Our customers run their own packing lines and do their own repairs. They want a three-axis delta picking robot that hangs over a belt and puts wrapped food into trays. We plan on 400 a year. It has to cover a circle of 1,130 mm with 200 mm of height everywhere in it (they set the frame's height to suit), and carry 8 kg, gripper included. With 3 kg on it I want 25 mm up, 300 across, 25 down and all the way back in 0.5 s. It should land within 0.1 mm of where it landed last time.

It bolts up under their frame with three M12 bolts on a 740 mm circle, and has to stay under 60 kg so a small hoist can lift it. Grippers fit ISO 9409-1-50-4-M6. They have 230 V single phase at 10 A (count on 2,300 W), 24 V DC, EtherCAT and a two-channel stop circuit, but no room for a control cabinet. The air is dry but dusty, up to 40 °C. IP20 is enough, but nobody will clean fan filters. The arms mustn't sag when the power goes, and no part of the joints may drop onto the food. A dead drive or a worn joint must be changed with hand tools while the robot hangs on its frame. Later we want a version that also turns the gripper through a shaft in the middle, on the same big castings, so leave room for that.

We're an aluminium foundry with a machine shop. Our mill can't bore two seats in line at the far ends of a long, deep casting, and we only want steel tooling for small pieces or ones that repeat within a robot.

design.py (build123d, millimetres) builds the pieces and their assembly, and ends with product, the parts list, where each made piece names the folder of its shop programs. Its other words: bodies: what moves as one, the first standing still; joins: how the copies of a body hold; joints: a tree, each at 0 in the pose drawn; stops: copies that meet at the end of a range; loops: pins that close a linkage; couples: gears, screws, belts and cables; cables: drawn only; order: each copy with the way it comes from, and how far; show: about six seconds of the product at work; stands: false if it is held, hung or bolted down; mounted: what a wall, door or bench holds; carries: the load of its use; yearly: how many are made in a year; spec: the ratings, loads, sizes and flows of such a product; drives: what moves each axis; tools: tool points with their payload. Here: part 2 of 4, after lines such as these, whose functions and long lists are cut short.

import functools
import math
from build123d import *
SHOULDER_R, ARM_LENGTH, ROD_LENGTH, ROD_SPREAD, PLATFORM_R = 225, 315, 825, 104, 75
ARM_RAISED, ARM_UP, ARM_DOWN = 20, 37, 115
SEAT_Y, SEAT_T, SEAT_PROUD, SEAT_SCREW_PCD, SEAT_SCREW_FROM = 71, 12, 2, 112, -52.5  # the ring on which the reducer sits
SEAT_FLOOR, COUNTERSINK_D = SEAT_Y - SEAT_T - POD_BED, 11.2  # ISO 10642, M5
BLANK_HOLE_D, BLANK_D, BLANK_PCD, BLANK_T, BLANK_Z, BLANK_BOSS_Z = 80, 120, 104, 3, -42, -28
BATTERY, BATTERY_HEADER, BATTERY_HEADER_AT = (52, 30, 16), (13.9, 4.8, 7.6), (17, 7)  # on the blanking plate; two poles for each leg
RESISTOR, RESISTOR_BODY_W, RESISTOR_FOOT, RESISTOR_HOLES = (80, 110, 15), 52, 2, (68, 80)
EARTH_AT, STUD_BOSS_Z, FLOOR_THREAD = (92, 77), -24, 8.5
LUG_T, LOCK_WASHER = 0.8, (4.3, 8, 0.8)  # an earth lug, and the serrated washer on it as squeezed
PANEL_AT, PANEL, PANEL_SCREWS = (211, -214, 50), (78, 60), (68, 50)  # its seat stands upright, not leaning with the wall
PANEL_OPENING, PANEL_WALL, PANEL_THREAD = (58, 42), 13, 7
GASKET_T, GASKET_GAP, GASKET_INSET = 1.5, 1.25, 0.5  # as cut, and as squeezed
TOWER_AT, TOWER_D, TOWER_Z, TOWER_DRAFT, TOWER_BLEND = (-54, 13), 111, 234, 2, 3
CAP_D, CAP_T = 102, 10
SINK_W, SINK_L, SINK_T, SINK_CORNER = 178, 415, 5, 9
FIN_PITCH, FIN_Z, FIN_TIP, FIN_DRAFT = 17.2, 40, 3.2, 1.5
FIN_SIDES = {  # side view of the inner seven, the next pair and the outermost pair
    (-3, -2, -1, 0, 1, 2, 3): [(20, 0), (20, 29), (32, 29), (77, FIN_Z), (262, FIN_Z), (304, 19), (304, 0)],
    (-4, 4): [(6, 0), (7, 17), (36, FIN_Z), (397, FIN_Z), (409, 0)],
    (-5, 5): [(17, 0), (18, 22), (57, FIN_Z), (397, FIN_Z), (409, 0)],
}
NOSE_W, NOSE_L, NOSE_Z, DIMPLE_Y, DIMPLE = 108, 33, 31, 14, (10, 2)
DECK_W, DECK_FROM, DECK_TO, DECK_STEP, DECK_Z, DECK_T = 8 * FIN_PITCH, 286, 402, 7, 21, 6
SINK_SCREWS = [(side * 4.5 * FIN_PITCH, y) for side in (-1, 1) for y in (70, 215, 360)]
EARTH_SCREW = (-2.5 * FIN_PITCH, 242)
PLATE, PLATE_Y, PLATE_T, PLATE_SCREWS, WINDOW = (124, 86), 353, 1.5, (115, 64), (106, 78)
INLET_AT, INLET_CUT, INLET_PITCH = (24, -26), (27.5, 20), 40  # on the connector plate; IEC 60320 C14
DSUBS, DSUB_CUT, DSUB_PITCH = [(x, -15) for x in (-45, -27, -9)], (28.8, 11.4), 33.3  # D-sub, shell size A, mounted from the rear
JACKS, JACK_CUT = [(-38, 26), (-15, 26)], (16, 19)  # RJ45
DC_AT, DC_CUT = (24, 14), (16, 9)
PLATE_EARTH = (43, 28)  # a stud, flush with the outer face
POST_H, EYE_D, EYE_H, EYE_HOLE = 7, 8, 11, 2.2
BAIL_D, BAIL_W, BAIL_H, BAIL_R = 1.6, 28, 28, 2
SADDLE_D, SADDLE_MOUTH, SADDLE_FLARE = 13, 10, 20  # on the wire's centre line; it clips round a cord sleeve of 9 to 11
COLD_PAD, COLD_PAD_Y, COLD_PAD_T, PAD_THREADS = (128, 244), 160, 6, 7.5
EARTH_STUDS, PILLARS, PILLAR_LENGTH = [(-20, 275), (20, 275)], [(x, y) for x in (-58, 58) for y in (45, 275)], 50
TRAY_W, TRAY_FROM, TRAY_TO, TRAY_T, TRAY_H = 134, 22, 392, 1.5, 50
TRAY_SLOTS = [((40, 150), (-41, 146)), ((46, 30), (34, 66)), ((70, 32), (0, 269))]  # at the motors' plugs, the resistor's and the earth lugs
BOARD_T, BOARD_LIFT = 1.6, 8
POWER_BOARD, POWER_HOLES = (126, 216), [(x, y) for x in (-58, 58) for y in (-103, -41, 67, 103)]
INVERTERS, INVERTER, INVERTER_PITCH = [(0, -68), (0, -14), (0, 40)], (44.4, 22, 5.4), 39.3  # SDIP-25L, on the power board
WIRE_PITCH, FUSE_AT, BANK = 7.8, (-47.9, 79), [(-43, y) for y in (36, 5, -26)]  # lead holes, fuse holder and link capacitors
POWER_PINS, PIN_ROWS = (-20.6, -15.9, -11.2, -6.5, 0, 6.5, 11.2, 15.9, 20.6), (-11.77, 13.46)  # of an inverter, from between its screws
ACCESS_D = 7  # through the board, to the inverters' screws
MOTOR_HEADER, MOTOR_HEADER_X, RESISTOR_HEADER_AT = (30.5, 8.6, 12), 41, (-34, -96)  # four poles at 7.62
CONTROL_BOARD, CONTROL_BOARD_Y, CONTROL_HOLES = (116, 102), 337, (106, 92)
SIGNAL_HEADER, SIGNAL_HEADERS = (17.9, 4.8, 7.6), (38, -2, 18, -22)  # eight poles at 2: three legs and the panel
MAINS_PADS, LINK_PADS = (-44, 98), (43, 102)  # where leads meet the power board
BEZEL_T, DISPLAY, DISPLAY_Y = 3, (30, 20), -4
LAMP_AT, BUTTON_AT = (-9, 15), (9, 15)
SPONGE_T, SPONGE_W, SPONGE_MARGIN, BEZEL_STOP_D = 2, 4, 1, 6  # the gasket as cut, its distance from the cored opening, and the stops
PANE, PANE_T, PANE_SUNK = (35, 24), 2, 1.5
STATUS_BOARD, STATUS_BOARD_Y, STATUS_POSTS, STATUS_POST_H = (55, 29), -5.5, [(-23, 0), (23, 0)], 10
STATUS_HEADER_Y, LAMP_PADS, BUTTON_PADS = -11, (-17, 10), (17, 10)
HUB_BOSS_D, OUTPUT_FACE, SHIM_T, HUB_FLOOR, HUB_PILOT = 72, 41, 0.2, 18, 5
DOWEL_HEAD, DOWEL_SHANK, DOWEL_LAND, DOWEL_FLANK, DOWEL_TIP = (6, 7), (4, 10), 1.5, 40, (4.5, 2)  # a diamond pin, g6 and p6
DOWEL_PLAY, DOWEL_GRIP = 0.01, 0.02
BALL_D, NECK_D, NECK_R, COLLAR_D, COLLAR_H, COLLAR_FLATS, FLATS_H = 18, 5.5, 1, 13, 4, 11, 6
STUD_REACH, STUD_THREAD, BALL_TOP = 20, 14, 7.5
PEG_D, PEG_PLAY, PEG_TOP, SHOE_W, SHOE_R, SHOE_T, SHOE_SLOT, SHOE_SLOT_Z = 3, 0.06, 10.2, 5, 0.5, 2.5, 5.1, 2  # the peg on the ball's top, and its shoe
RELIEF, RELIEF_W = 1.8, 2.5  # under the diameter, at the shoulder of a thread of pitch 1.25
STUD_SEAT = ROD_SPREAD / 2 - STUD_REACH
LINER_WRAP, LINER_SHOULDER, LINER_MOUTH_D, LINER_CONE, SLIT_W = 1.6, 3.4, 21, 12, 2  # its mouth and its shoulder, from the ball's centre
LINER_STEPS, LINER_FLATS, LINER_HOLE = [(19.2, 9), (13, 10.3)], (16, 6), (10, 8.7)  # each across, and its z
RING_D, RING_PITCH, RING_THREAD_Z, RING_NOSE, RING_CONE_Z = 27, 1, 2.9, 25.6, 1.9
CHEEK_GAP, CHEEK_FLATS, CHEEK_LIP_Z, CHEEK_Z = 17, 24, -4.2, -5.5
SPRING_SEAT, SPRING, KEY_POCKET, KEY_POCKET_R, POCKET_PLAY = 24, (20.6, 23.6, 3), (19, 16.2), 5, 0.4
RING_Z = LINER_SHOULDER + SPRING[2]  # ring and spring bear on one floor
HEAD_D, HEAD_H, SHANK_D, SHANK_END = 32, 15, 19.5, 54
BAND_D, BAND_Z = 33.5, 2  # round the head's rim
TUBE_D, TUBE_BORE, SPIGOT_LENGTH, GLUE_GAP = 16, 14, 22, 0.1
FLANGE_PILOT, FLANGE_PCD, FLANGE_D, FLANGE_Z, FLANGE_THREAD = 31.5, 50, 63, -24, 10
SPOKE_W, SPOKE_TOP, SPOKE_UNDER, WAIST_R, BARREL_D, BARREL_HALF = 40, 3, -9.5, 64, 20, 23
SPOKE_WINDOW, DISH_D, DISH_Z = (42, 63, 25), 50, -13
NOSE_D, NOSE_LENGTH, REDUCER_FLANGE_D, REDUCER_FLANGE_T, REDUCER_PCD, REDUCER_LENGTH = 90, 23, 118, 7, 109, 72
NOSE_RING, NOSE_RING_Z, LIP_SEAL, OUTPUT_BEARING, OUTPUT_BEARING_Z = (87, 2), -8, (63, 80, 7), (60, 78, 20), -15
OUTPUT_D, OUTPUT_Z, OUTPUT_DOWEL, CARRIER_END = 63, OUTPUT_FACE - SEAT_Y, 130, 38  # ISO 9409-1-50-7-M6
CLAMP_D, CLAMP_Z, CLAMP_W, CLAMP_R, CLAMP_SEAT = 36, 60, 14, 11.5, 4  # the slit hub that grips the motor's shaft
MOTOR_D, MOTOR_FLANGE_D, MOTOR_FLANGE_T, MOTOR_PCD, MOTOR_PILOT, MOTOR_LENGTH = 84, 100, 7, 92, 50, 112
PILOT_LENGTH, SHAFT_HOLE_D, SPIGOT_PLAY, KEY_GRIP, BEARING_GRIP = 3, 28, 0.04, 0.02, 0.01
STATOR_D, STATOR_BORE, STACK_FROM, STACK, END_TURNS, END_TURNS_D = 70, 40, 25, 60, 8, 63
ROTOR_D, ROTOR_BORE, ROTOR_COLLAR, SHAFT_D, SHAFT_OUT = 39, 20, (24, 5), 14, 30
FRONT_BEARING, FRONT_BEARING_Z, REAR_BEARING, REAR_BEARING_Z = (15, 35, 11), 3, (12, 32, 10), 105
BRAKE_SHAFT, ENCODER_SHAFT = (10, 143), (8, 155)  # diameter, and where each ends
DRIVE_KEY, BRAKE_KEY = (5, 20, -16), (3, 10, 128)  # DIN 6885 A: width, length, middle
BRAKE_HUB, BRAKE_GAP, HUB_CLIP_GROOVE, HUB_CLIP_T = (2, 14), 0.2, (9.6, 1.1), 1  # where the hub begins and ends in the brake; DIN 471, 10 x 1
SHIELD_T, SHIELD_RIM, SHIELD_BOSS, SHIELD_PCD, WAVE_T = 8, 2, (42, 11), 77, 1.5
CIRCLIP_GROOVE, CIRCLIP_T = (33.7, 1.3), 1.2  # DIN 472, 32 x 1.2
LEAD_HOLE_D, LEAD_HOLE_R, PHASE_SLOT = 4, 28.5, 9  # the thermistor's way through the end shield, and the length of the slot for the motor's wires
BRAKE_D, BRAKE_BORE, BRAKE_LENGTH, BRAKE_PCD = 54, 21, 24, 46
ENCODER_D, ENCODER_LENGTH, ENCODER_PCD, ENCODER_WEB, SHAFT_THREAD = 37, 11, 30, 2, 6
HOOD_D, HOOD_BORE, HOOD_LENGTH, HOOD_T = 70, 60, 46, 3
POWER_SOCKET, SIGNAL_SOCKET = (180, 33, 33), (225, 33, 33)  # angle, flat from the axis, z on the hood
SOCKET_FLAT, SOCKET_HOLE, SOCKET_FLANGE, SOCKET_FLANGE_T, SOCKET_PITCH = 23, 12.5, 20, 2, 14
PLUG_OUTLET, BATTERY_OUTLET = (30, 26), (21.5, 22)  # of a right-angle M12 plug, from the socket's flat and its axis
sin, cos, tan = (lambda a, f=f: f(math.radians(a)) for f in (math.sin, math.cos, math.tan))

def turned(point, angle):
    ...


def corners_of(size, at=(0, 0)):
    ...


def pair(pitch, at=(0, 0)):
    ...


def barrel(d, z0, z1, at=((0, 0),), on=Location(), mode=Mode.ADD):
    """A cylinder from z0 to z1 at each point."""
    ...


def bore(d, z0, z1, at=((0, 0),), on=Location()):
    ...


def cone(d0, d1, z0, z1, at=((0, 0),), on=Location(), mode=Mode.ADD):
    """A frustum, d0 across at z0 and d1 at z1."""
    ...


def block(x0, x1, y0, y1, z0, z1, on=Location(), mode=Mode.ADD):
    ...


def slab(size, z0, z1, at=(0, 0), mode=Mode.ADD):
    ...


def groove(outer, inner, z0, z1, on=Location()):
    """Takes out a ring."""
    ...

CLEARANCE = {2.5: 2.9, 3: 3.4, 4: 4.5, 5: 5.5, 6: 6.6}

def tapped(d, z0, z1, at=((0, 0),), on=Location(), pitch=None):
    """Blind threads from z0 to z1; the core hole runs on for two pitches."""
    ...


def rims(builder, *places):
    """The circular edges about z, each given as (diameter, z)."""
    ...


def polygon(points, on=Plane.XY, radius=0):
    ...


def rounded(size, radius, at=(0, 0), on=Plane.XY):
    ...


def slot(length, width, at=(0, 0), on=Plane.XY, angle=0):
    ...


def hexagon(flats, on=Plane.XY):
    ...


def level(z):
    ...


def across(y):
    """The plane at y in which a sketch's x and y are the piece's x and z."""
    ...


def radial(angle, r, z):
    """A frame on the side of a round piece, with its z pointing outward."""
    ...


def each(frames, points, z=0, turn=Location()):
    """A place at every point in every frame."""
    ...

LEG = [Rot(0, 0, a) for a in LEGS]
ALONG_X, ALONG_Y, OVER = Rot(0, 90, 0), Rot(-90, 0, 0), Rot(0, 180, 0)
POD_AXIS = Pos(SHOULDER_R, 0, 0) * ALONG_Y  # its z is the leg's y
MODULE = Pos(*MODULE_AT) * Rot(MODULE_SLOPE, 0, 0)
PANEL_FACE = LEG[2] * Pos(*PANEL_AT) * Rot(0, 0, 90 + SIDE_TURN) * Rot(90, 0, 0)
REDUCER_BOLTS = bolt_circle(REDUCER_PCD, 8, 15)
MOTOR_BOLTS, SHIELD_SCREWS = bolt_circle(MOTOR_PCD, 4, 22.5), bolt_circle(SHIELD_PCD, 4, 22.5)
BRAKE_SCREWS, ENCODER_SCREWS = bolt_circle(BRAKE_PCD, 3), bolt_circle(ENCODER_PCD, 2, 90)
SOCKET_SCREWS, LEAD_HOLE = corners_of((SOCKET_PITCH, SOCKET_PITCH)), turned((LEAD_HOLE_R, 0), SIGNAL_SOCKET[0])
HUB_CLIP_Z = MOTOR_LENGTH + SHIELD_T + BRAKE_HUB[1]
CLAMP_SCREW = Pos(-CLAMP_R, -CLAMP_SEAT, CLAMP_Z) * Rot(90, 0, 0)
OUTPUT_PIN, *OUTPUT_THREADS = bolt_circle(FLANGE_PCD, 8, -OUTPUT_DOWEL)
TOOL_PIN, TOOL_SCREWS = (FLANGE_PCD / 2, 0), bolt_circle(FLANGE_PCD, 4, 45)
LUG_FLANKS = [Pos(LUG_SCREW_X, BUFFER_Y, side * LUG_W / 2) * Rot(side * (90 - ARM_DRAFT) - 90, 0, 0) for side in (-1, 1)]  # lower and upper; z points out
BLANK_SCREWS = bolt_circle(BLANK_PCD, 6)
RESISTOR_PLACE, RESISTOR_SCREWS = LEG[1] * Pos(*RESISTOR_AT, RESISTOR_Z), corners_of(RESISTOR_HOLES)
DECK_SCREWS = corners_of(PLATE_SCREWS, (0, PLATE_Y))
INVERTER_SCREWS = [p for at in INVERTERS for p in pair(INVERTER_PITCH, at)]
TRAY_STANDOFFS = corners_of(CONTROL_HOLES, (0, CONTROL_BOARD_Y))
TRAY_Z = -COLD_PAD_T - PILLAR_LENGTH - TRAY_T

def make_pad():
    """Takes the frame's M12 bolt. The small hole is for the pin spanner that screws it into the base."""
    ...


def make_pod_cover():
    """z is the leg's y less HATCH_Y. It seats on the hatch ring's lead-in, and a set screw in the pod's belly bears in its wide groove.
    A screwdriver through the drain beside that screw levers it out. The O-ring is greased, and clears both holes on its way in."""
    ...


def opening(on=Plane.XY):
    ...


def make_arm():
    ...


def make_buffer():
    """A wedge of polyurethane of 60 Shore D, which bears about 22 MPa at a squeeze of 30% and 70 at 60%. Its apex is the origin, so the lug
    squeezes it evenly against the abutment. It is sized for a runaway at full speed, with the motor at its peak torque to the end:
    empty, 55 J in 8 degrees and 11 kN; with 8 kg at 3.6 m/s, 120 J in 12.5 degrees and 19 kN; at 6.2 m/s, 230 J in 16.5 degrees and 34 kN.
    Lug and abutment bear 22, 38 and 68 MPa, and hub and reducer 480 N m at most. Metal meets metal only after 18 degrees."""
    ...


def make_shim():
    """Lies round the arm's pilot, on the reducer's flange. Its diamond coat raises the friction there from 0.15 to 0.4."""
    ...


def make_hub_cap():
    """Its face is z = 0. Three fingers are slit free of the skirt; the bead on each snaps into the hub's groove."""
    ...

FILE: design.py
def stud_neck():
    """Where the neck's fillet leaves the ball, where it meets the cone, and where the cone meets the collar, as (r, z)."""
    r = NECK_D / 2 + NECK_R
    z = -math.sqrt((BALL_D / 2 + NECK_R) ** 2 - r**2)
    k = BALL_D / (BALL_D + 2 * NECK_R)
    foot = (COLLAR_D / 2, COLLAR_H - STUD_REACH)
    slope = math.atan2(foot[0] - r, z - foot[1]) + math.asin(NECK_R / math.dist(foot, (r, z)))
    return (k * r, k * z), (r - NECK_R * math.cos(slope), z - NECK_R * math.sin(slope)), foot


def make_stud():
    """The ball's centre is the origin; the thread points down. The neck is thinnest right under the ball, where the rod bends it least:
    about 320 MPa at the drives' peak torque, half of what it bears for good, ground and polished."""
    leave, meet, foot = stud_neck()
    top, end = (math.sqrt((BALL_D / 2) ** 2 - BALL_TOP**2), BALL_TOP), -STUD_REACH - STUD_THREAD
    with BuildPart() as stud:
        with BuildSketch(Plane.XZ):
            with BuildLine():
                ThreePointArc(top, (BALL_D / 2, 0), leave)
                RadiusArc(leave, meet, -NECK_R)
                Polyline(meet, foot, (COLLAR_D / 2, -STUD_REACH), (4, -STUD_REACH), (4, end), (0, end), (0, BALL_TOP), top)
            make_face()
        revolve(axis=Axis.Z)
        barrel(PEG_D - PEG_PLAY, BALL_TOP, PEG_TOP)
        chamfer(rims(stud, (8, end)), 0.8)
        groove(8, 8 - RELIEF, -STUD_REACH - RELIEF_W, -STUD_REACH)
        for side in (-1, 1):
            block(side * COLLAR_FLATS / 2, side * COLLAR_D, -COLLAR_D, COLLAR_D, -STUD_REACH, FLATS_H - STUD_REACH, mode=Mode.SUBTRACT)
    return stud.part


def make_shoe():
    """Turns on the peg of an elbow's ball and slides in the liner's slot, so that the rod swings both ways but can't roll"""
    with BuildPart() as shoe:
        extrude(rounded((SHOE_W, SHOE_W), SHOE_R), SHOE_T)
        bore(PEG_D, 0, SHOE_T)
    return shoe.part


def liner_cone(z):
    """The cone that liner and ring share, at the height z, as (r, z)."""
    return LINER_MOUTH_D / 2 + (z + LINER_WRAP) * tan(LINER_CONE), z


def make_liner():
    """A slit cup that springs on and off the ball by hand. The wave spring on its shoulder drives it into the ring's cone, which closes it
    on the ball: the joint has no play, and takes up 0.25 of wear. Two flats key it to the socket, with the shoe's slot along the rod;
    the slot's narrow walls wear in as the cup closes."""
    with BuildPart() as liner:
        revolve(polygon([(0, -LINER_WRAP), liner_cone(-LINER_WRAP), liner_cone(LINER_SHOULDER), (0, LINER_SHOULDER)], Plane.XZ), Axis.Z)
        for d, z in LINER_STEPS:
            barrel(d, LINER_SHOULDER, z)
        Sphere(BALL_D / 2, mode=Mode.SUBTRACT)
        bore(LINER_HOLE[0], 0, LINER_HOLE[1])
        barrel(LINER_HOLE[0], LINER_HOLE[1], LINER_STEPS[-1][1])  # the bridge over the ball's flat top
        slab((RING_D, SHOE_SLOT), SHOE_SLOT_Z, HEAD_H, mode=Mode.SUBTRACT)
        for side in (-1, 1):
            block(-RING_D, RING_D, side * LINER_FLATS[0] / 2, side * RING_D, LINER_FLATS[1], HEAD_H, mode=Mode.SUBTRACT)
        block(0, RING_D, -SLIT_W / 2, SLIT_W / 2, -LINER_WRAP, HEAD_H, mode=Mode.SUBTRACT)
    return liner.part


def make_socket_ring():
    """Screwed into the socket at 10 N m until its nose bears, and locked by a nylon patch; the thread is timed, so that the cheeks then lie
    along the rod. They take a spanner, and their lips, closer than the ball is wide, keep the rod on even without a liner."""
    outside = [(RING_D / 2, CHEEK_Z), (RING_D / 2, RING_THREAD_Z), (RING_NOSE / 2, RING_THREAD_Z + (RING_D - RING_NOSE) / 2), (RING_NOSE / 2, RING_Z)]
    lip = CHEEK_GAP / 2 - 0.5
    inside = [(SPRING_SEAT / 2, RING_Z), (SPRING_SEAT / 2, RING_CONE_Z), liner_cone(RING_CONE_Z), liner_cone(CHEEK_LIP_Z), (lip, CHEEK_LIP_Z), (lip, CHEEK_Z)]
    with BuildPart() as socket_ring:
        revolve(polygon(outside + inside, Plane.XZ), Axis.Z)
        slab((2 * RING_D, CHEEK_GAP), CHEEK_Z, -LINER_WRAP, mode=Mode.SUBTRACT)
        for side in (-1, 1):
            block(-RING_D, RING_D, side * CHEEK_FLATS / 2, side * RING_D, CHEEK_Z, -LINER_WRAP, mode=Mode.SUBTRACT)
    return socket_ring.part


@functools.cache
def socket_forging():
    """The ball's centre is the origin; the rod runs along x, and the cup opens downward."""
    r, band = HEAD_D / 2, BAND_D / 2
    with BuildPart() as shank:
        cone(SHANK_D - 3, SHANK_D, 8, 30, on=ALONG_X)
        barrel(SHANK_D, 30, SHANK_END, on=ALONG_X)
        with BuildSketch(Plane.XZ):  # hollowed on the inner side, to clear the stud at full tilt
            with BuildLine():
                ThreePointArc((r, -LINER_WRAP), (35, -4.3), (SHANK_END, -SHANK_D / 2 - 0.3))
                Polyline((SHANK_END, -SHANK_D / 2 - 0.3), (SHANK_END, -HEAD_H), (0, -HEAD_H), (0, -LINER_WRAP), (r, -LINER_WRAP))
            make_face()
        extrude(amount=SHANK_D, both=True, mode=Mode.SUBTRACT)
    with BuildPart() as socket:
        with BuildSketch(Plane.XZ):
            with BuildLine():
                Polyline((0, HEAD_H), (0, -LINER_WRAP), (band - 0.3, -LINER_WRAP), (band, 0), (band - 0.2, BAND_Z), (r - 0.2, BAND_Z + 0.4))
                Spline((r - 0.2, BAND_Z + 0.4), (r - 4.2, HEAD_H - 4.3), (0, HEAD_H), tangents=[(-0.12, 1), (-1, 0)])
            make_face()
        revolve(axis=Axis.Z)
        add(shank.part)
    return socket.part


def make_socket():
    spigot, end = TUBE_BORE - 2 * GLUE_GAP, SHANK_END + SPIGOT_LENGTH
    with BuildPart() as socket:
        add(socket_forging())
        barrel(spigot, SHANK_END, end - 0.5, on=ALONG_X)
        cone(spigot, spigot - 1, end - 0.5, end, on=ALONG_X)
        tapped(RING_D, -LINER_WRAP, RING_Z - 2 * RING_PITCH)
        extrude(rounded(KEY_POCKET, KEY_POCKET_R), LINER_STEPS[0][1] + POCKET_PLAY, mode=Mode.SUBTRACT)
        bore(LINER_STEPS[1][0] + 2 * POCKET_PLAY, 0, LINER_STEPS[1][1] + POCKET_PLAY)
    return socket.part


def make_tube():
    with BuildPart() as tube:
        barrel(TUBE_D, 0, ROD_LENGTH - 2 * SHANK_END)
        bore(TUBE_BORE, 0, ROD_LENGTH)
    return tube.part


def platform_plan():
    with BuildSketch() as sketch:
        with PolarLocations(PLATFORM_R / 2, 3):
            Rectangle(PLATFORM_R, SPOKE_W)
        fillet(sketch.vertices().sort_by_distance((0, 0, 0))[:3], WAIST_R)
    return sketch.sketch


@functools.cache
def platform_casting():
    near, far, width = SPOKE_WINDOW
    with BuildPart() as platform:
        extrude(platform_plan(), SPOKE_TOP, taper=2)
        extrude(platform_plan(), SPOKE_UNDER, taper=2)
        cone(FLANGE_D, FLANGE_D + 1.5, FLANGE_Z, 0)
        for leg in LEG:
            axis = leg * Pos(PLATFORM_R, 0, 0) * ALONG_Y
            barrel(BARREL_D, -BARREL_HALF, BARREL_HALF, on=axis)
            for way in (-1, 1):
                cone(BARREL_D, COLLAR_D + 1.5, way * BARREL_HALF, way * STUD_SEAT, on=axis)
                extrude(leg * rounded((far - near, width), 5, ((near + far) / 2, 0)), way * BARREL_D / 2, taper=-2, mode=Mode.SUBTRACT)
        cone(FLANGE_PILOT + 3, DISH_D, DISH_Z, SPOKE_TOP, mode=Mode.SUBTRACT)
    return platform.part


def make_platform():
    with BuildPart() as platform:
        add(platform_casting())
        bore(FLANGE_PILOT, FLANGE_Z, 0)
        cone(FLANGE_PILOT + 1, FLANGE_PILOT, FLANGE_Z, FLANGE_Z + 0.5, mode=Mode.SUBTRACT)
        tapped(6, FLANGE_Z, FLANGE_Z + FLANGE_THREAD, TOOL_SCREWS)
        bore(6, FLANGE_Z, FLANGE_Z + 7, [TOOL_PIN])
        for leg in LEG:
            for side in (-1, 1):
                tapped(8, side * STUD_SEAT, side * (STUD_SEAT - STUD_THREAD - 2), [(PLATFORM_R, 0)], leg * ALONG_Y)
    return platform.part


# ======== Drive: planetary reducer, servo motor, brake and encoder


def keyway(shaft_d, key, z0, z1):
    """A hub's bore, with its keyway on +x."""
    bore(shaft_d, z0, z1)
    block(0, shaft_d / 2 + key[0] / 2, -key[0] / 2, key[0] / 2, z0, z1, mode=Mode.SUBTRACT)


def key_seat(shaft_d, key):
    """The floor of a key's seat in the shaft: its z points outward along the shaft's +x."""
    return radial(0, shaft_d / 2 - 0.6 * key[0], key[2])


def make_reducer_case():
    seal_end, bearing_end = LIP_SEAL[2] - NOSE_LENGTH, OUTPUT_BEARING_Z + OUTPUT_BEARING[2]
    with BuildPart() as case:
        barrel(NOSE_D - SPIGOT_PLAY, -NOSE_LENGTH, REDUCER_LENGTH)
        barrel(REDUCER_FLANGE_D, 0, REDUCER_FLANGE_T)
        barrel(MOTOR_FLANGE_D, REDUCER_LENGTH - 14, REDUCER_LENGTH)
        chamfer(rims(case, (NOSE_D - SPIGOT_PLAY, -NOSE_LENGTH)), 1)
        groove(NOSE_D, NOSE_RING[0], NOSE_RING_Z - 1.4, NOSE_RING_Z + 1.4)
        bore(LIP_SEAL[1], -NOSE_LENGTH, seal_end)
        bore(OUTPUT_BEARING[1] - 4, seal_end, CARRIER_END + 5)
        bore(OUTPUT_BEARING[1], OUTPUT_BEARING_Z, bearing_end)
        bore(2 * SHAFT_D + 0.1, 0, REDUCER_LENGTH)
        bore(CLAMP_D + 4, CLAMP_Z - CLAMP_W / 2 - 1, REDUCER_LENGTH)
        bore(8, 0, MOTOR_FLANGE_D / 2, on=CLAMP_SCREW)
        bore(MOTOR_PILOT, REDUCER_LENGTH - PILOT_LENGTH - 1, REDUCER_LENGTH)
        chamfer(rims(case, (MOTOR_PILOT, REDUCER_LENGTH)), 0.5)
        bore(CLEARANCE[5], 0, REDUCER_FLANGE_T, REDUCER_BOLTS)
        tapped(4, REDUCER_LENGTH, REDUCER_LENGTH - 11, MOTOR_BOLTS)
    return case.part


def make_reducer_output():
    """The output flange and the planet carrier behind it."""
    with BuildPart() as output:
        barrel(OUTPUT_D, OUTPUT_Z, OUTPUT_BEARING_Z)
        barrel(OUTPUT_BEARING[0], OUTPUT_BEARING_Z, CARRIER_END)
        barrel(OUTPUT_BEARING[0] + 6, OUTPUT_BEARING_Z + OUTPUT_BEARING[2], CARRIER_END)
        bore(FLANGE_PILOT, OUTPUT_Z, OUTPUT_Z + HUB_PILOT + 1)
        chamfer(rims(output, (OUTPUT_D, OUTPUT_Z), (FLANGE_PILOT, OUTPUT_Z)), 0.5)
        tapped(6, OUTPUT_Z, OUTPUT_Z + 14, OUTPUT_THREADS)
        bore(6, OUTPUT_Z, OUTPUT_Z + 7, [OUTPUT_PIN])
    return output.part


def make_reducer_input():
    """The hollow end of the sun shaft: a slit hub, F7, whose screw is tightened through a hole in the case."""
    start, end = CLAMP_Z - CLAMP_W / 2, CLAMP_Z + CLAMP_W / 2
    with BuildPart() as sun:
        barrel(2 * SHAFT_D, CARRIER_END + 0.5, start)
        barrel(2 * SHAFT_D + 6, CARRIER_END + 0.2, CARRIER_END + 4.9)
        barrel(CLAMP_D, start, end)
        keyway(SHAFT_D + 0.02, DRIVE_KEY, REDUCER_LENGTH - SHAFT_OUT - 1, REDUCER_LENGTH)
        block(-CLAMP_D, 0, -0.5, 0.5, start - 1, end, mode=Mode.SUBTRACT)
        block(-CLAMP_D, 0, -CLAMP_D, CLAMP_D, start - 1, start, mode=Mode.SUBTRACT)
        bore(7.6, 0, CLAMP_D, on=CLAMP_SCREW)
        bore(CLEARANCE[4], -CLAMP_SEAT, 0, on=CLAMP_SCREW)
        bore(4, -CLAMP_D, -CLAMP_SEAT, on=CLAMP_SCREW)
    return sun.part


def make_lip_seal():
    shaft, seat, width = LIP_SEAL
    with BuildPart() as seal:
        barrel(seat, 0, width)
        bore(shaft - 0.4, 0, width)
        groove(seat - 3, shaft + 4, 2, width)
    return seal.part


def socket_seat(on):
    """The flat on a round wall for a socket's flange, with its hole and its four threads."""
    block(-SOCKET_FLAT / 2, SOCKET_FLAT / 2, -SOCKET_FLAT, SOCKET_FLAT, 0, 5, on, Mode.SUBTRACT)
    bore(SOCKET_HOLE, -8, 0, on=on)
    bore(2.5, -8, 0, SOCKET_SCREWS, on)

def make_motor_housing():
    """z = 0 is the face that meets the reducer."""
    pilot, bearing_end = MOTOR_PILOT - SPIGOT_PLAY, FRONT_BEARING_Z + FRONT_BEARING[2]
    floor = FRONT_BEARING_Z - WAVE_T
    with BuildPart() as housing:
        barrel(MOTOR_D, 0, MOTOR_LENGTH)
        barrel(MOTOR_FLANGE_D, 0, MOTOR_FLANGE_T)
        barrel(pilot, -PILOT_LENGTH, 0)
        bore(STATOR_D, STACK_FROM, MOTOR_LENGTH)
        bore(END_TURNS_D + 3, bearing_end, STACK_FROM)
        bore(FRONT_BEARING[1], floor, bearing_end)
        bore(SHAFT_HOLE_D, -PILOT_LENGTH, floor)
        chamfer(rims(housing, (pilot, -PILOT_LENGTH), (STATOR_D, MOTOR_LENGTH), (FRONT_BEARING[1], bearing_end)), 0.5)
        bore(CLEARANCE[4], 0, MOTOR_FLANGE_T, MOTOR_BOLTS)
        tapped(3, MOTOR_LENGTH, MOTOR_LENGTH - 10, SHIELD_SCREWS)
    return housing.part


def make_stator():
    with BuildPart() as stator:
        barrel(STATOR_D - 0.06, STACK_FROM, STACK_FROM + STACK)
        barrel(END_TURNS_D, STACK_FROM - END_TURNS, STACK_FROM + STACK + END_TURNS)
        chamfer(rims(stator, (STATOR_D - 0.06, STACK_FROM)), 0.5)
        fillet(rims(stator, (END_TURNS_D, STACK_FROM - END_TURNS), (END_TURNS_D, STACK_FROM + STACK + END_TURNS)), 4)
        bore(STATOR_BORE, 0, MOTOR_LENGTH)
    return stator.part


def make_rotor():
    with BuildPart() as rotor:
        barrel(ROTOR_D, STACK_FROM, STACK_FROM + STACK)
        bore(ROTOR_BORE, 0, MOTOR_LENGTH)
        chamfer(rims(rotor, (ROTOR_BORE, STACK_FROM + STACK)), 0.5)
    return rotor.part


def shaft_steps():
    """The motor shaft from front to rear: each step's diameter and where it ends."""
    stack_end = STACK_FROM + STACK
    return [
        (SHAFT_D, FRONT_BEARING_Z - 1),  # k6
        (FRONT_BEARING[0] + BEARING_GRIP, FRONT_BEARING_Z + FRONT_BEARING[2]),
        (ROTOR_BORE - 0.06, stack_end),
        (ROTOR_COLLAR[0], stack_end + ROTOR_COLLAR[1]),
        (REAR_BEARING[0] + 5, REAR_BEARING_Z),
        (REAR_BEARING[0] + BEARING_GRIP, MOTOR_LENGTH + SHIELD_T + BRAKE_HUB[0]),  # the brake's hub lies on its end
        (BRAKE_SHAFT[0] - 0.02, BRAKE_SHAFT[1]),
        ENCODER_SHAFT,
    ]


def make_shaft():
    with BuildPart() as shaft:
        start, lead_ins = -SHAFT_OUT, []
        for d, end in shaft_steps():
            barrel(d, start, end)
            lead_ins.append((d, start if end <= STACK_FROM + STACK else end))
            start = end
        chamfer(rims(shaft, *lead_ins), 0.4)
        groove(BRAKE_SHAFT[0], HUB_CLIP_GROOVE[0], HUB_CLIP_Z, HUB_CLIP_Z + HUB_CLIP_GROOVE[1])
        tapped(3, ENCODER_SHAFT[1], ENCODER_SHAFT[1] - SHAFT_THREAD)
        for d, key in ((SHAFT_D, DRIVE_KEY), (BRAKE_SHAFT[0], BRAKE_KEY)):
            extrude(slot(key[1], key[0] - KEY_GRIP, on=Plane(key_seat(d, key))), key[0], mode=Mode.SUBTRACT)
    return shaft.part


def make_shield():
    """Closes the motor's rear and locks its bearing; the rim centres the brake inside and the hood outside. z = 0 is the housing's end."""
    spigot, pilot, rim, (boss, nose) = STATOR_D - SPIGOT_PLAY, HOOD_BORE - 0.1, SHIELD_T + SHIELD_RIM, SHIELD_BOSS
    bearing = REAR_BEARING_Z - MOTOR_LENGTH
    with BuildPart() as shield:
        barrel(MOTOR_D, 0, SHIELD_T)
        barrel(spigot, -PILOT_LENGTH, 0)
        barrel(boss, -nose, -PILOT_LENGTH)
        barrel(pilot, SHIELD_T, rim)
        bore(BRAKE_D, SHIELD_T, rim)
        bore(REAR_BEARING[1], -nose, bearing + REAR_BEARING[2])
        bore(REAR_BEARING[1] - 8, 0, SHIELD_T)
        bore(CIRCLIP_GROOVE[0], bearing - CIRCLIP_GROOVE[1], bearing)
        chamfer(rims(shield, (spigot, -PILOT_LENGTH), (pilot, rim), (BRAKE_D, rim), (REAR_BEARING[1], -nose)), 0.5)
        bore(CLEARANCE[3], 0, SHIELD_T, SHIELD_SCREWS)
        bore(LEAD_HOLE_D, -PILOT_LENGTH, rim, [LEAD_HOLE])
        phases = turned((LEAD_HOLE_R, 0), POWER_SOCKET[0])
        extrude(slot(PHASE_SLOT, LEAD_HOLE_D, phases, level(-PILOT_LENGTH), POWER_SOCKET[0] + 90), PILOT_LENGTH + rim, mode=Mode.SUBTRACT)
        tapped(3, SHIELD_T, SHIELD_T - 7, BRAKE_SCREWS)
    return shield.part


def make_circlip():
    d, lugs = CIRCLIP_GROOVE[0], pair(9, (0, REAR_BEARING[1] / 2 - 3))
    with BuildPart() as clip:
        barrel(d, 0, CIRCLIP_T)
        bore(d - 5, 0, CIRCLIP_T, [(0, 0.7)])
        barrel(5, 0, CIRCLIP_T, lugs)
        bore(2.5, 0, CIRCLIP_T, lugs)
        block(-3, 3, 0, d, 0, CIRCLIP_T, mode=Mode.SUBTRACT)
    return clip.part


def make_hub_clip():
    d, lugs = HUB_CLIP_GROOVE[0], pair(4.6, (0, BRAKE_SHAFT[0] / 2 + 1.2))
    with BuildPart() as clip:
        barrel(d + 2.8, 0, HUB_CLIP_T, [(0, -0.4)])
        barrel(3.3, 0, HUB_CLIP_T, lugs)
        bore(d, 0, HUB_CLIP_T)
        bore(1.5, 0, HUB_CLIP_T, lugs)
        block(-0.8, 0.8, 0, d, 0, HUB_CLIP_T, mode=Mode.SUBTRACT)
    return clip.part


def make_wave_washer(seat, width, t):
    """Waved strip for a bore, as fitted."""
    r = seat / 2 - 0.1
    wave = [(x, (WAVE_T - t) / 2 * (1 + cos(270 * x / r))) for x in (r * k / 6 for k in range(-6, 7))]
    with BuildPart() as washer:
        with BuildSketch(Plane.XZ):
            with BuildLine():
                Spline(*wave)
                Spline(*[(x, z + t) for x, z in wave])
                for x, z in (wave[0], wave[-1]):
                    Line((x, z), (x, z + t))
            make_face()
        extrude(amount=r + 1, both=True)
        barrel(2 * r - 0.1, -1, 2 * WAVE_T, mode=Mode.INTERSECT)
        bore(2 * (r - width), -1, 2 * WAVE_T)
    return washer.part


def make_brake():
    """The magnet and its flange, with the room for the armature disc between them."""
    with BuildPart() as brake:
        barrel(BRAKE_D - SPIGOT_PLAY, 0, BRAKE_LENGTH)
        bore(BRAKE_BORE, 0, BRAKE_LENGTH)
        bore(BRAKE_PCD - 6, 3, 7)
        groove(BRAKE_D, BRAKE_D - 2, 3, 10)
        bore(CLEARANCE[3], 0, BRAKE_LENGTH, BRAKE_SCREWS)
        tapped(2.5, BRAKE_LENGTH, BRAKE_LENGTH - 6, ENCODER_SCREWS)
    return brake.part


def make_brake_disc():
    """Hub and armature, released. The hub lies between the shaft's shoulder and a circlip, which sets the air gap."""
    with BuildPart() as disc:
        barrel(20, *BRAKE_HUB)
        barrel(BRAKE_PCD - 7, 3 + BRAKE_GAP, 7 - BRAKE_GAP)
        keyway(BRAKE_SHAFT[0], BRAKE_KEY, 0, BRAKE_LENGTH)
    return disc.part


def make_encoder():
    """Its spigot centres it in the brake's bore."""
    with BuildPart() as encoder:
        barrel(ENCODER_D, 0, ENCODER_LENGTH)
        barrel(BRAKE_BORE - 0.02, -2, 0)
        bore(ENCODER_SHAFT[0] + 6.6, -2, ENCODER_LENGTH)
        bore(ENCODER_SHAFT[0] + 16, 4, 6)
        bore(CLEARANCE[2.5], 0, ENCODER_LENGTH, ENCODER_SCREWS)
    return encoder.part


def make_encoder_disc():
    """A screw draws the web of its hub onto the shaft's end."""
    with BuildPart() as disc:
        barrel(ENCODER_SHAFT[0] + 6, 0.5, ENCODER_LENGTH + ENCODER_WEB)
        barrel(ENCODER_SHAFT[0] + 15, 4.5, 5.5)
        bore(ENCODER_SHAFT[0] + 0.04, 0, ENCODER_LENGTH)
        bore(CLEARANCE[3], 0, ENCODER_LENGTH + ENCODER_WEB)
    return disc.part


def make_hood():
    """Covers brake and encoder; z = 0 lies on the end shield."""
    with BuildPart() as hood:
        barrel(MOTOR_D, 0, HOOD_T)
        barrel(HOOD_D, 0, HOOD_LENGTH)
        bore(HOOD_BORE, 0, HOOD_LENGTH - HOOD_T)
        chamfer(rims(hood, (HOOD_D, HOOD_LENGTH), (HOOD_BORE, 0)), 0.5)
        bore(CLEARANCE[3], 0, HOOD_T, SHIELD_SCREWS)
        socket_seat(radial(*POWER_SOCKET))
        socket_seat(radial(*SIGNAL_SOCKET))
    return hood.part


def make_m12_socket():
    """IEC 61076-2 socket, M12 x 1, with a square flange; z = 0 bears on the flat."""
    with BuildPart() as socket:
        barrel(12, -5, 14)
        extrude(rounded((SOCKET_FLANGE, SOCKET_FLANGE), 3), SOCKET_FLANGE_T)
        bore(CLEARANCE[2.5], 0, SOCKET_FLANGE_T, SOCKET_SCREWS)
        bore(8.4, 6, 14)
        block(3.4, 4.4, -0.6, 0.6, 6, 14)  # key
    return socket.part


def make_m12_plug():
    """Right-angle plug, in its socket's frame; the lead leaves along +x."""
    height, reach = PLUG_OUTLET
    with BuildPart() as plug:
        barrel(15, 6, 18)
        barrel(13, 18, height + 6.5)
        fillet(rims(plug, (13, height + 6.5)), 3)
        cone(12, 9.5, 0, reach, on=Pos(0, 0, height) * ALONG_X)
        bore(12, 6, 14)
    return plug.part


def make_encoder_plug():
    """The battery's two leads come in by an outlet of their own."""
    height, reach = BATTERY_OUTLET
    with BuildPart() as plug:
        add(make_m12_plug())
        cone(6, 4.5, 0, reach, on=Pos(0, 0, height) * ALONG_X)
    return plug.part


# ======== Controller


def sink_plan(inset=0, on=Plane.XY):
    with BuildSketch(on) as sketch:
        with Locations((0, SINK_L / 2)):
            Rectangle(SINK_W - 2 * inset, SINK_L - 2 * inset)
        chamfer(sketch.vertices(), SINK_CORNER)
    return sketch.sketch


def fin(side_view):
    root = FIN_TIP / 2 + FIN_Z * tan(FIN_DRAFT)
    with BuildPart() as blade:
        extrude(polygon([(-root, 0), (root, 0), (FIN_TIP / 2, FIN_Z), (-FIN_TIP / 2, FIN_Z)], across(0)), SINK_L, dir=(0, 1, 0))
        extrude(polygon(side_view, Plane.YZ), root + 1, both=True, mode=Mode.INTERSECT)
    return blade.part


def sink_hollows():
    """Under the nose and under the deck."""
    start, hollows = DECK_FROM + DECK_STEP, []
    for size, y, top in (((NOSE_W - 14, NOSE_L - 17), NOSE_L / 2 + 4, NOSE_Z), ((DECK_W - 10, DECK_TO - start - 12), (start + DECK_TO) / 2, DECK_Z)):
        with BuildPart() as hollow:
            extrude(rounded(size, 6, (0, y)), top - DECK_T, taper=2)
            fillet(hollow.edges().group_by(Axis.Z)[-1], 2)
        hollows.append(hollow.part)
    return hollows


@functools.cache
def sink_casting():
    with BuildPart() as sink:
        extrude(sink_plan(), SINK_T, taper=1)
        for places, side_view in FIN_SIDES.items():
            add([Pos(k * FIN_PITCH, 0, 0) * fin(side_view) for k in places])
        extrude(rounded((NOSE_W, NOSE_L), 2, (0, NOSE_L / 2 + 1)), NOSE_Z, taper=2)
        cone(DIMPLE[0], DIMPLE[0] - 1, NOSE_Z, NOSE_Z - DIMPLE[1], [(0, DIMPLE_Y)], mode=Mode.SUBTRACT)
        for start, top in ((DECK_FROM, (DECK_Z + SINK_T) / 2), (DECK_FROM + DECK_STEP, DECK_Z)):
            extrude(polygon(corners_of((DECK_W, DECK_TO - start), (0, (start + DECK_TO) / 2))), top, taper=2)
        # The pad that the inverters lie on
        extrude(rounded(COLD_PAD, 6, (0, COLD_PAD_Y)), -COLD_PAD_T)
        add(sink_hollows(), mode=Mode.SUBTRACT)
    return sink.part


def on_cold_pad(points):
    """Points of the power board, which hangs face down, in the controller's frame."""
    return [(-x, COLD_PAD_Y + y) for x, y in points]


def make_sink():
    with BuildPart() as sink:
        add(sink_casting())
        extrude(rounded(WINDOW, 6, (0, PLATE_Y)), DECK_Z, mode=Mode.SUBTRACT)
        bore(3, DECK_Z - DECK_T, DECK_Z, DECK_SCREWS)
        bore(CLEARANCE[4], 0, SINK_T, SINK_SCREWS)
        bore(4, -COLD_PAD_T, SINK_T, [EARTH_SCREW])
        tapped(3, -COLD_PAD_T, PAD_THREADS - COLD_PAD_T, on_cold_pad(POWER_HOLES + INVERTER_SCREWS))
        tapped(4, -COLD_PAD_T, PAD_THREADS - COLD_PAD_T, PILLARS + EARTH_STUDS)
    return sink.part


def make_sink_gasket():
    with BuildPart() as gasket:
        extrude(sink_plan(GASKET_INSET), GASKET_T)
        extrude(opening(), GASKET_T, mode=Mode.SUBTRACT)
        bore(CLEARANCE[4], 0, GASKET_T, SINK_SCREWS)
    return gasket.part


def make_connector_plate():
    cuts = [(INLET_CUT, INLET_AT), (DC_CUT, DC_AT), *[(DSUB_CUT[::-1], at) for at in DSUBS], *[(JACK_CUT, at) for at in JACKS]]
    with BuildPart() as plate:
        extrude(rounded(PLATE, 3), PLATE_T)
        for size, at in cuts:
            extrude(rounded(size, 1, at), PLATE_T, mode=Mode.SUBTRACT)
        bore(CLEARANCE[3], 0, PLATE_T, corners_of(PLATE_SCREWS) + pair(INLET_PITCH, INLET_AT))
        for at in DSUBS:
            extrude(slot(DSUB_PITCH + 3.2, 3.2, at, angle=90), PLATE_T, mode=Mode.SUBTRACT)
        bore(4, 0, PLATE_T, [PLATE_EARTH])
    return plate.part


def make_inlet():
    """IEC 60320 C14 inlet on a line filter; z = 0 lies on the plate."""
    mouth = [(-12.2, -8.2), (12.2, -8.2), (12.2, 3), (7, 8.2), (-7, 8.2), (-12.2, 3)]
    with BuildPart() as inlet:
        extrude(polygon([(-25, -4), (-15, -11), (15, -11), (25, -4), (25, 4), (15, 11), (-15, 11), (-25, 4)], radius=2), 3)
        extrude(rounded((INLET_CUT[0] - 0.3, INLET_CUT[1] - 0.3), 2), -38)
        extrude(polygon(mouth, level(3), 1), 17, dir=(0, 0, -1), mode=Mode.SUBTRACT)
        for pin in ((-7, -2), (0, 2), (7, -2)):
            slab((2, 4), -14, 0, pin)
            slab((0.8, 6.3), -46, -38, pin)
        bore(CLEARANCE[3], 0, 3, pair(INLET_PITCH))
    return inlet.part


def make_post():
    with BuildPart() as post:
        barrel(6, 0, POST_H)
        bore(3.2, 0, POST_H)
    return post.part


def make_eye():
    """Screwed onto a post; the bail turns in its cross hole."""
    with BuildPart() as eye:
        barrel(EYE_D, 0, EYE_H)
        chamfer(rims(eye, (EYE_D, EYE_H)), 0.5)
        tapped(3, 0, 5.5)
        bore(EYE_HOLE, -EYE_D, EYE_D, on=Pos(0, 0, EYE_H - EYE_HOLE) * ALONG_X)
    return eye.part


def bail_saddle():
    """One side of the saddle from above: where the top bar ends, where its bend ends, and where the belly begins."""
    bar = SADDLE_MOUTH / 2 + BAIL_R
    neck = (bar - BAIL_R * cos(SADDLE_FLARE), -BAIL_R * (1 + sin(SADDLE_FLARE)))
    belly = SADDLE_D / 2 * cos(SADDLE_FLARE)
    return (bar, 0), neck, (belly, neck[1] - (belly - neck[0]) / tan(SADDLE_FLARE))


def make_bail():
    """Swings over the mains plug's shoulder, where its saddle clips round the cord's sleeve."""
    end = (INLET_PITCH + EYE_D) / 2
    with BuildPart() as bail:
        with BuildLine() as path:
            for side in (1, -1):
                bar, neck, belly = ((side * x, y, BAIL_H) for x, y in bail_saddle())
                FilletPolyline((side * end, 0, 0), (side * BAIL_W / 2, 0, 0), (side * BAIL_W / 2, 0, BAIL_H), bar, radius=BAIL_R)
                TangentArc(bar, neck, tangent=(-side, 0, 0))
                Line(neck, belly)
            TangentArc(belly, (-belly[0], *belly[1:]), tangent=Vector(belly) - Vector(neck))
        with BuildSketch(Plane.YZ.offset(end)):
            Circle(BAIL_D / 2)
        sweep(path=path.wire())
    return bail.part


def make_dsub(layout, male=False):
    """D-sub of shell size A; z = 0 lies under the plate."""
    rows, pitch, row_pitch = layout
    poles = [(pitch * (k - (rows[0] - 1) / 2 + (j % 2 or (rows[0] - n)) / 2), row_pitch * ((len(rows) - 1) / 2 - j)) for j, n in enumerate(rows) for k in range(n)]
    shell = polygon([(-12.6, 4), (-11.2, -4), (11.2, -4), (12.6, 4)], radius=2)
    with BuildPart() as dsub:
        extrude(rounded((39.2, 12.5), 1), -4)
        extrude(rounded((27, 10), 2), -11)
        if male:
            extrude(offset(shell, 0.5, mode=Mode.PRIVATE), 6, dir=(0, 0, 1))
            extrude(shell, 6, dir=(0, 0, 1), mode=Mode.SUBTRACT)
            barrel(1, 0, 5, poles)
        else:
            extrude(shell, 6, dir=(0, 0, 1))
            bore(1, 2, 6, poles)
        bore(3, -4, 0, pair(DSUB_PITCH))
    return dsub.part


def snap_in(cut, height, depth, mouth):
    """A socket that snaps into its cut-out from above; z = 0 lies on the plate."""
    half = cut[0] / 2
    barb = [(half - 1, -PLATE_T), (half + 0.4, -PLATE_T), (half - 0.15, -PLATE_T - 4), (half - 1, -PLATE_T - 4)]
    with BuildPart() as socket:
        extrude(rounded((cut[0] + 3, cut[1] + 3), 1), height)
        extrude(rounded((cut[0] - 0.1, cut[1] - 0.1), 1), -depth)
        for turn in (0, 180):
            extrude(Rot(0, 0, turn) * polygon(barb, Plane.XZ), 2, both=True)
        for size, at in mouth:
            slab(size, height - 13, height, at, Mode.SUBTRACT)
    return socket.part


def make_jack():
    return snap_in(JACK_CUT, 2, 26, [((11.8, 7), (0, -1.5)), ((6.2, 3.5), (0, 3.5))])


def make_dc_socket():
    return snap_in(DC_CUT, 8, 16, [((5.4, 6), (-3.2, 0)), ((5.4, 5), (3.2, 0))])


def make_tray():
    """A channel under the boards."""
    t, half = TRAY_T, TRAY_W / 2
    section = [(-half, TRAY_H), (-half, 0), (half, 0), (half, TRAY_H), (half - t, TRAY_H), (half - t, t), (t - half, t), (t - half, TRAY_H)]
    with BuildPart() as tray:
        extrude(polygon(section, across(TRAY_FROM)), TRAY_TO - TRAY_FROM, dir=(0, 1, 0))
        for z, radius in ((0, 2 * t), (t, t)):
            fillet([e for e in tray.edges().filter_by(Axis.Y) if abs(e.center().Z - z) < 0.001], radius)
        for size, at in TRAY_SLOTS:
            extrude(rounded(size, 6, at), t, mode=Mode.SUBTRACT)
        bore(CLEARANCE[4], 0, t, PILLARS)
        bore(4.2, 0, t, TRAY_STANDOFFS)
    return tray.part


def bare_board(size, holes):
    with BuildPart() as board:
        extrude(rounded(size, 2), BOARD_T)
        bore(3.2, 0, BOARD_T, holes)
    return board.part


def make_power_board():
    with BuildPart() as board:
        add(bare_board(POWER_BOARD, POWER_HOLES))
        bore(ACCESS_D, 0, BOARD_T, INVERTER_SCREWS)
        bore(2.7, 0, BOARD_T, [FUSE_AT])
        bore(2.15, 0, BOARD_T, pair(WIRE_PITCH, MAINS_PADS))
        bore(2, 0, BOARD_T, [pin for at in BANK for pin in pair(10, at)])
        bore(1.5, 0, BOARD_T, [(x, y + PIN_ROWS[1]) for _, y in INVERTERS for x in POWER_PINS])
    return board.part


def make_control_board():
    return bare_board(CONTROL_BOARD, corners_of(CONTROL_HOLES))


def make_inverter():
    """SDIP-25L module; z = 0 lies on the cold pad, and the two rows of pins reach the board."""
    with BuildPart() as module:
        slab(INVERTER[:2], 0, INVERTER[2])
        for row in PIN_ROWS:
            block(-21, 21, 0, row, 2.5, 3.1)
            slab((42, 0.6), 2.5, BOARD_LIFT, (0, row))
        bore(CLEARANCE[3], 0, INVERTER[2], pair(INVERTER_PITCH))
    return module.part


def make_resistor():
    with BuildPart() as resistor:
        slab((RESISTOR_BODY_W, RESISTOR[1]), 0, RESISTOR[2])
        chamfer(resistor.edges().filter_by(Axis.Y).group_by(Axis.Z)[-1], 2)
        slab(RESISTOR[:2], 0, RESISTOR_FOOT)
        bore(CLEARANCE[4], 0, RESISTOR_FOOT, RESISTOR_SCREWS)
    return resistor.part


def keyed(size, z, grip=0):
    """The opening of a header, with one corner cut as its key."""
    x, y = size[0] / 2 - 0.7 + grip, size[1] / 2 - 0.7 + grip
    return polygon([(-x, -y), (x, -y), (x, y - 1), (x - 1, y), (-x, y)], level(z))


def make_header(size):
    with BuildPart() as header:
        slab(size[:2], 0, size[2])
        extrude(keyed(size, 2), size[2], mode=Mode.SUBTRACT)
    return header.part


def make_header_plug(size, proud):
    """In its header's frame."""
    with BuildPart() as plug:
        extrude(keyed(size, 2, 0.02), size[2] - 2)
        slab((size[0], size[1] - 0.4), size[2], size[2] + proud)
    return plug.part


def make_battery():
    with BuildPart() as battery:
        slab(BATTERY[:2], 0, BATTERY[2])
        fillet(battery.edges().filter_by(Axis.X), 6)
    return battery.part


def make_lug():
    """Ring terminal for M4; the lead leaves along +y."""
    with BuildPart() as lug:
        extrude(slot(13, 8, (0, 2.5), angle=90), LUG_T)
        barrel(4, 7, 15, [(0, -2)], ALONG_Y)
        bore(4.3, 0, LUG_T)
    return lug.part


# ======== Status panel


def make_bezel():
    """z = 0 is its back, from which two posts carry the board. A stop round each screw bears on the base, and sets the gasket's squeeze."""
    posts = [(x, y + STATUS_BOARD_Y) for x, y in STATUS_POSTS]
    with BuildPart() as bezel:
        extrude(rounded(PANEL, 4), BEZEL_T, taper=2)
        chamfer(bezel.edges().group_by(Axis.Z)[-1], 0.6)
        cone(6.4, 6, 0, -STATUS_POST_H, posts)
        cone(2.2, 2.4, 0, -STATUS_POST_H, posts, mode=Mode.SUBTRACT)
        cone(10.4, 10.2, 0, BEZEL_T - 4, [BUTTON_AT])
        cone(BEZEL_STOP_D, BEZEL_STOP_D - 0.1, 0, -GASKET_GAP, corners_of(PANEL_SCREWS))
        extrude(rounded(DISPLAY, 1.5, (0, DISPLAY_Y)), BEZEL_T, taper=-2, mode=Mode.SUBTRACT)
        extrude(rounded((PANE[0] + 0.5, PANE[1] + 0.5), 1, (0, DISPLAY_Y)), PANE_SUNK, taper=2, mode=Mode.SUBTRACT)
        bore(CLEARANCE[3], -GASKET_GAP, BEZEL_T, corners_of(PANEL_SCREWS))
        bore(5.1, 0, BEZEL_T, [LAMP_AT])
        bore(7.2, BEZEL_T - 4, BEZEL_T, [BUTTON_AT])
    return bezel.part


def make_pane():
    with BuildPart() as pane:
        extrude(rounded(PANE, 1), PANE_T)
    return pane.part


def make_panel_gasket():
    """A frame of soft closed-cell EPDM sponge, ASTM D1056 2A1, that nests between the bezel's stops."""
    around = lambda margin: rounded([side + 2 * margin for side in PANEL_OPENING], 4 + margin)
    with BuildPart() as gasket:
        extrude(around(SPONGE_MARGIN + SPONGE_W), SPONGE_T)
        extrude(around(SPONGE_MARGIN), SPONGE_T, mode=Mode.SUBTRACT)
    return gasket.part


def make_status_board():
    return bare_board(STATUS_BOARD, STATUS_POSTS)


def make_display():
    """Two seven-segment digits, 14.2 high."""
    bars = [((6, 1.2), (0, y)) for y in (-6.5, 0, 6.5)] + [((1.2, 4.8), (x, y)) for x in (-3.7, 3.7) for y in (-3.25, 3.25)]
    with BuildPart() as display:
        slab((25, 19), 0, 8)
        for digit, _ in pair(12.7):
            for size, (x, y) in bars:
                slab(size, 7.7, 8, (digit + x, y), Mode.SUBTRACT)
    return display.part


def make_lamp():
    with BuildPart() as lamp:
        barrel(5, 0, 8.6)
        fillet(rims(lamp, (5, 8.6)), 2.4)
        barrel(5.8, 0, 1)
        for lead in pair(2.5):
            slab((0.5, 0.5), -4, 0, lead)
    return lamp.part


def make_button():
    with BuildPart() as button:
        barrel(9.5, -14, -4)
        barrel(7, -4, 3)
        barrel(4, 3, 6)
        for tag in pair(4):
            slab((2, 0.6), -19, -14, tag)
    return button.part


def make_button_nut():
    with BuildPart() as nut:
        extrude(hexagon(10), 1.8)
        bore(7, 0, 1.8)
    return nut.part


# ======== Standard parts

CAP_HEAD = {2.5: (4.5, 2), 3: (5.5, 2.5), 4: (7, 3), 5: (8.5, 4), 6: (10, 5)}  # ISO 4762: head, key


def cap_screw(d, length):
    head, key = CAP_HEAD[d]
    with BuildPart() as screw:
        barrel(head, 0, d)
        barrel(d, -length, 0)
        chamfer(rims(screw, (head, d), (d, -length)), d / 10)
        extrude(hexagon(key, level(d)), -0.55 * d, mode=Mode.SUBTRACT)
    return screw.part


def button_screw(length):
    """ISO 7380, M3."""
    with BuildPart() as screw:
        with BuildSketch(Plane.XZ):
            with BuildLine():
                Polyline((1.2, 1.65), (0, 1.65), (0, -length), (1.15, -length), (1.5, 0.35 - length), (1.5, 0), (2.85, 0), (2.85, 0.25))
                RadiusArc((2.85, 0.25), (1.2, 1.65), -3.3)
            make_face()
        revolve(axis=Axis.Z)
        extrude(hexagon(2, level(1.65)), -1.1, mode=Mode.SUBTRACT)
    return screw.part


def countersunk_screw(length):
    """ISO 10642, M5."""
    with BuildPart() as screw:
        cone(COUNTERSINK_D, 5, 0, (5 - COUNTERSINK_D) / 2)
        barrel(5, -length, 0)
        chamfer(rims(screw, (5, -length)), 0.5)
        extrude(hexagon(3), -2.2, mode=Mode.SUBTRACT)
    return screw.part


def tapping_screw():
    """Pan head, 2.9 x 9.5."""
    with BuildPart() as screw:
        barrel(5.5, 0, 2.4)
        fillet(rims(screw, (5.5, 2.4)), 1)
        barrel(2.9, -7.2, 0)
        cone(0.6, 2.9, -9.5, -7.2)
        for size in ((3, 0.6), (0.6, 3)):
            slab(size, 1, 2.4, mode=Mode.SUBTRACT)
    return screw.part


def set_screw(d, length):
    with BuildPart() as screw:
        barrel(d, -length, 0)
        chamfer(rims(screw, (d, -length)), d / 10)
        extrude(hexagon(d / 2), -0.6 * d, mode=Mode.SUBTRACT)
    return screw.part


def make_arm_dowel():
    """A diamond pin; z = 0 is its shoulder. It is pressed into the arm with its two lands, on y, along the bolt circle, so it clocks the arm
    on the reducer's flange and leaves the centring to the pilot."""
    d, length = DOWEL_HEAD[0] - DOWEL_PLAY, DOWEL_HEAD[1]
    shank, depth = DOWEL_SHANK[0] + DOWEL_GRIP, DOWEL_SHANK[1]
    point = math.sqrt(d**2 - DOWEL_LAND**2) / 2 + DOWEL_LAND / 2 / tan(DOWEL_FLANK)
    waist = point * tan(DOWEL_FLANK)
    with BuildPart() as pin:
        barrel(d, 0, length - DOWEL_TIP[1])
        cone(d, DOWEL_TIP[0], length - DOWEL_TIP[1], length)
        extrude(polygon([(waist, 0), (0, point), (-waist, 0), (0, -point)]), length, mode=Mode.INTERSECT)
        barrel(shank, -depth, 0)
        chamfer(rims(pin, (shank, -depth)), 0.5)
    return pin.part


def parallel_key(key):
    with BuildPart() as bar:
        extrude(slot(key[1], key[0]), key[0])
    return bar.part


def ring(inner, outer, z0, z1):
    with BuildPart() as part:
        barrel(outer, z0, z1)
        bore(inner, z0, z1)
    return part.part


def bearing_rings(size):
    inner, outer, width = size
    race, ball = inner + 0.32 * (outer - inner), 0.08 * (outer - inner)
    with BuildPart() as inner_ring:
        add(ring(inner, race, 0, width))
        chamfer(rims(inner_ring, (inner, 0), (inner, width)), 0.5)
        with Locations((0, 0, width / 2)):
            Torus(race / 2 + 0.5, ball + 0.02, mode=Mode.SUBTRACT)
    with BuildPart() as outer_ring:
        add(ring(race + 0.4, outer, 0, width))
        chamfer(rims(outer_ring, (outer, 0), (outer, width)), 0.5)
        with Locations((0, 0, width / 2)):
            Torus(race / 2 + 0.5, ball)
    return inner_ring.part, outer_ring.part


def o_ring(size):
    with BuildPart() as part:
        Torus((size[0] + size[1]) / 2, size[1] / 2)
    return part.part


def clinch_stud():
    """M4 x 10."""
    with BuildPart() as stud:
        barrel(4, 0, 10)
        chamfer(rims(stud, (4, 10)), 0.45)
    return stud.part


def hex_nut():
    """ISO 4032, M4."""
    with BuildPart() as nut:
        extrude(hexagon(7), 3.2)
        bore(4, 0, 3.2)
    return nut.part


def hex_spacer(d, flats, length, stud=6):
    """A stud below z = 0, and a tapped hole in the top."""
    with BuildPart() as spacer:
        extrude(hexagon(flats), length)
        barrel(d, -stud, 0)
        bore(d, length, length - min(length - 1.5, 2.5 * d))
    return spacer.part


# ======== Assembly

ELBOW = (SHOULDER_R + ARM_LENGTH * cos(ARM_RAISED), ARM_LENGTH * sin(ARM_RAISED))
ROD_LEAN = math.degrees(math.asin((ELBOW[0] - PLATFORM_R) / ROD_LENGTH))
PLATFORM_Z = ELBOW[1] - ROD_LENGTH * cos(ROD_LEAN)
BASE = Pos(0, 0, -PLATFORM_Z - FLANGE_Z)

legs = [BASE * leg for leg in LEG]
arms = [leg * Pos(SHOULDER_R, 0, 0) * Rot(0, -ARM_RAISED, 0) for leg in legs]
hubs = [arm * ALONG_Y for arm in arms]
rods = [leg * Pos(ELBOW[0], side * ROD_SPREAD / 2, ELBOW[1]) * Rot(0, 90 + ROD_LEAN, 0) * Rot(-90 * side, 0, 0) for leg in legs for side in (-1, 1)]

balls = rods + [rod * Pos(ROD_LENGTH, 0, 0) * Rot(0, 0, 180) for rod in rods]
pods = [leg * POD_AXIS for leg in legs]
flanks = [arm * flank for arm in arms for flank in LUG_FLANKS]
drives = [pod * Pos(0, 0, SEAT_Y) for pod in pods]
outputs = [hub * Pos(0, 0, SEAT_Y) for hub in hubs]
motors = [drive * Pos(0, 0, REDUCER_LENGTH) for drive in drives]
shields = [motor * Pos(0, 0, MOTOR_LENGTH) for motor in motors]
hoods = brakes = [shield * Pos(0, 0, SHIELD_T) for shield in shields]
encoders = [brake * Pos(0, 0, BRAKE_LENGTH) for brake in brakes]
power_sockets = [hood * radial(*POWER_SOCKET) for hood in hoods]
signal_sockets = [hood * radial(*SIGNAL_SOCKET) for hood in hoods]
tower_cap = BASE * Pos(*TOWER_AT, TOWER_Z - CAP_T)
battery, resistor = BASE * Pos(0, 0, BLANK_Z), BASE * RESISTOR_PLACE
battery_header = battery * Pos(*BATTERY_HEADER_AT, BATTERY[2])
blanking_seats, resistor_seats = each([BASE], BLANK_SCREWS, BLANK_Z - BLANK_T, OVER), each([resistor], RESISTOR_SCREWS, RESISTOR_FOOT)

module = BASE * MODULE
plate = module * Pos(0, PLATE_Y, DECK_Z)
inlet = plate * Pos(*INLET_AT, PLATE_T)
dsubs = each([plate], DSUBS, 0, Rot(0, 0, 90))
posts = each([inlet], pair(INLET_PITCH), 3)
bail = inlet * Pos(0, 0, 3 + POST_H + EYE_H - EYE_HOLE)
tray = module * Pos(0, 0, TRAY_Z)
power_board = module * Pos(0, COLD_PAD_Y, -COLD_PAD_T - BOARD_LIFT) * OVER
motor_headers = each([power_board], [(MOTOR_HEADER_X, y) for _, y in INVERTERS], BOARD_T, Rot(0, 0, 90))
control_board = tray * Pos(0, CONTROL_BOARD_Y, BOARD_LIFT)
resistor_header = power_board * Pos(*RESISTOR_HEADER_AT, BOARD_T)
signal_headers = each([control_board], [(x, CONTROL_BOARD[1] / 2 - SIGNAL_HEADER[2]) for x in SIGNAL_HEADERS], BOARD_T + SIGNAL_HEADER[1] / 2, ALONG_Y)
lugs = [BASE * Pos(*EARTH_AT, STUD_BOSS_Z) * Rot(0, 0, 180), module * Pos(*EARTH_STUDS[0], -COLD_PAD_T) * OVER * Rot(0, 0, 90), module * Pos(*EARTH_STUDS[1], -COLD_PAD_T) * OVER]
plate_earth = plate * Pos(*PLATE_EARTH) * OVER * Rot(0, 0, 180)

bezel = BASE * PANEL_FACE * Pos(0, 0, GASKET_GAP)
status_board = bezel * Pos(0, STATUS_BOARD_Y, -STATUS_POST_H - BOARD_T)
status_header = status_board * Pos(0, STATUS_HEADER_Y) * OVER

if __name__ == "__main__":
    arm, hub_cap, stud, liner, socket, tube = make_arm(), make_hub_cap(), make_stud(), make_liner(), make_socket(), make_tube()
    pad, pod_cover, buffer, shim = make_pad(), make_pod_cover(), make_buffer(), make_shim()
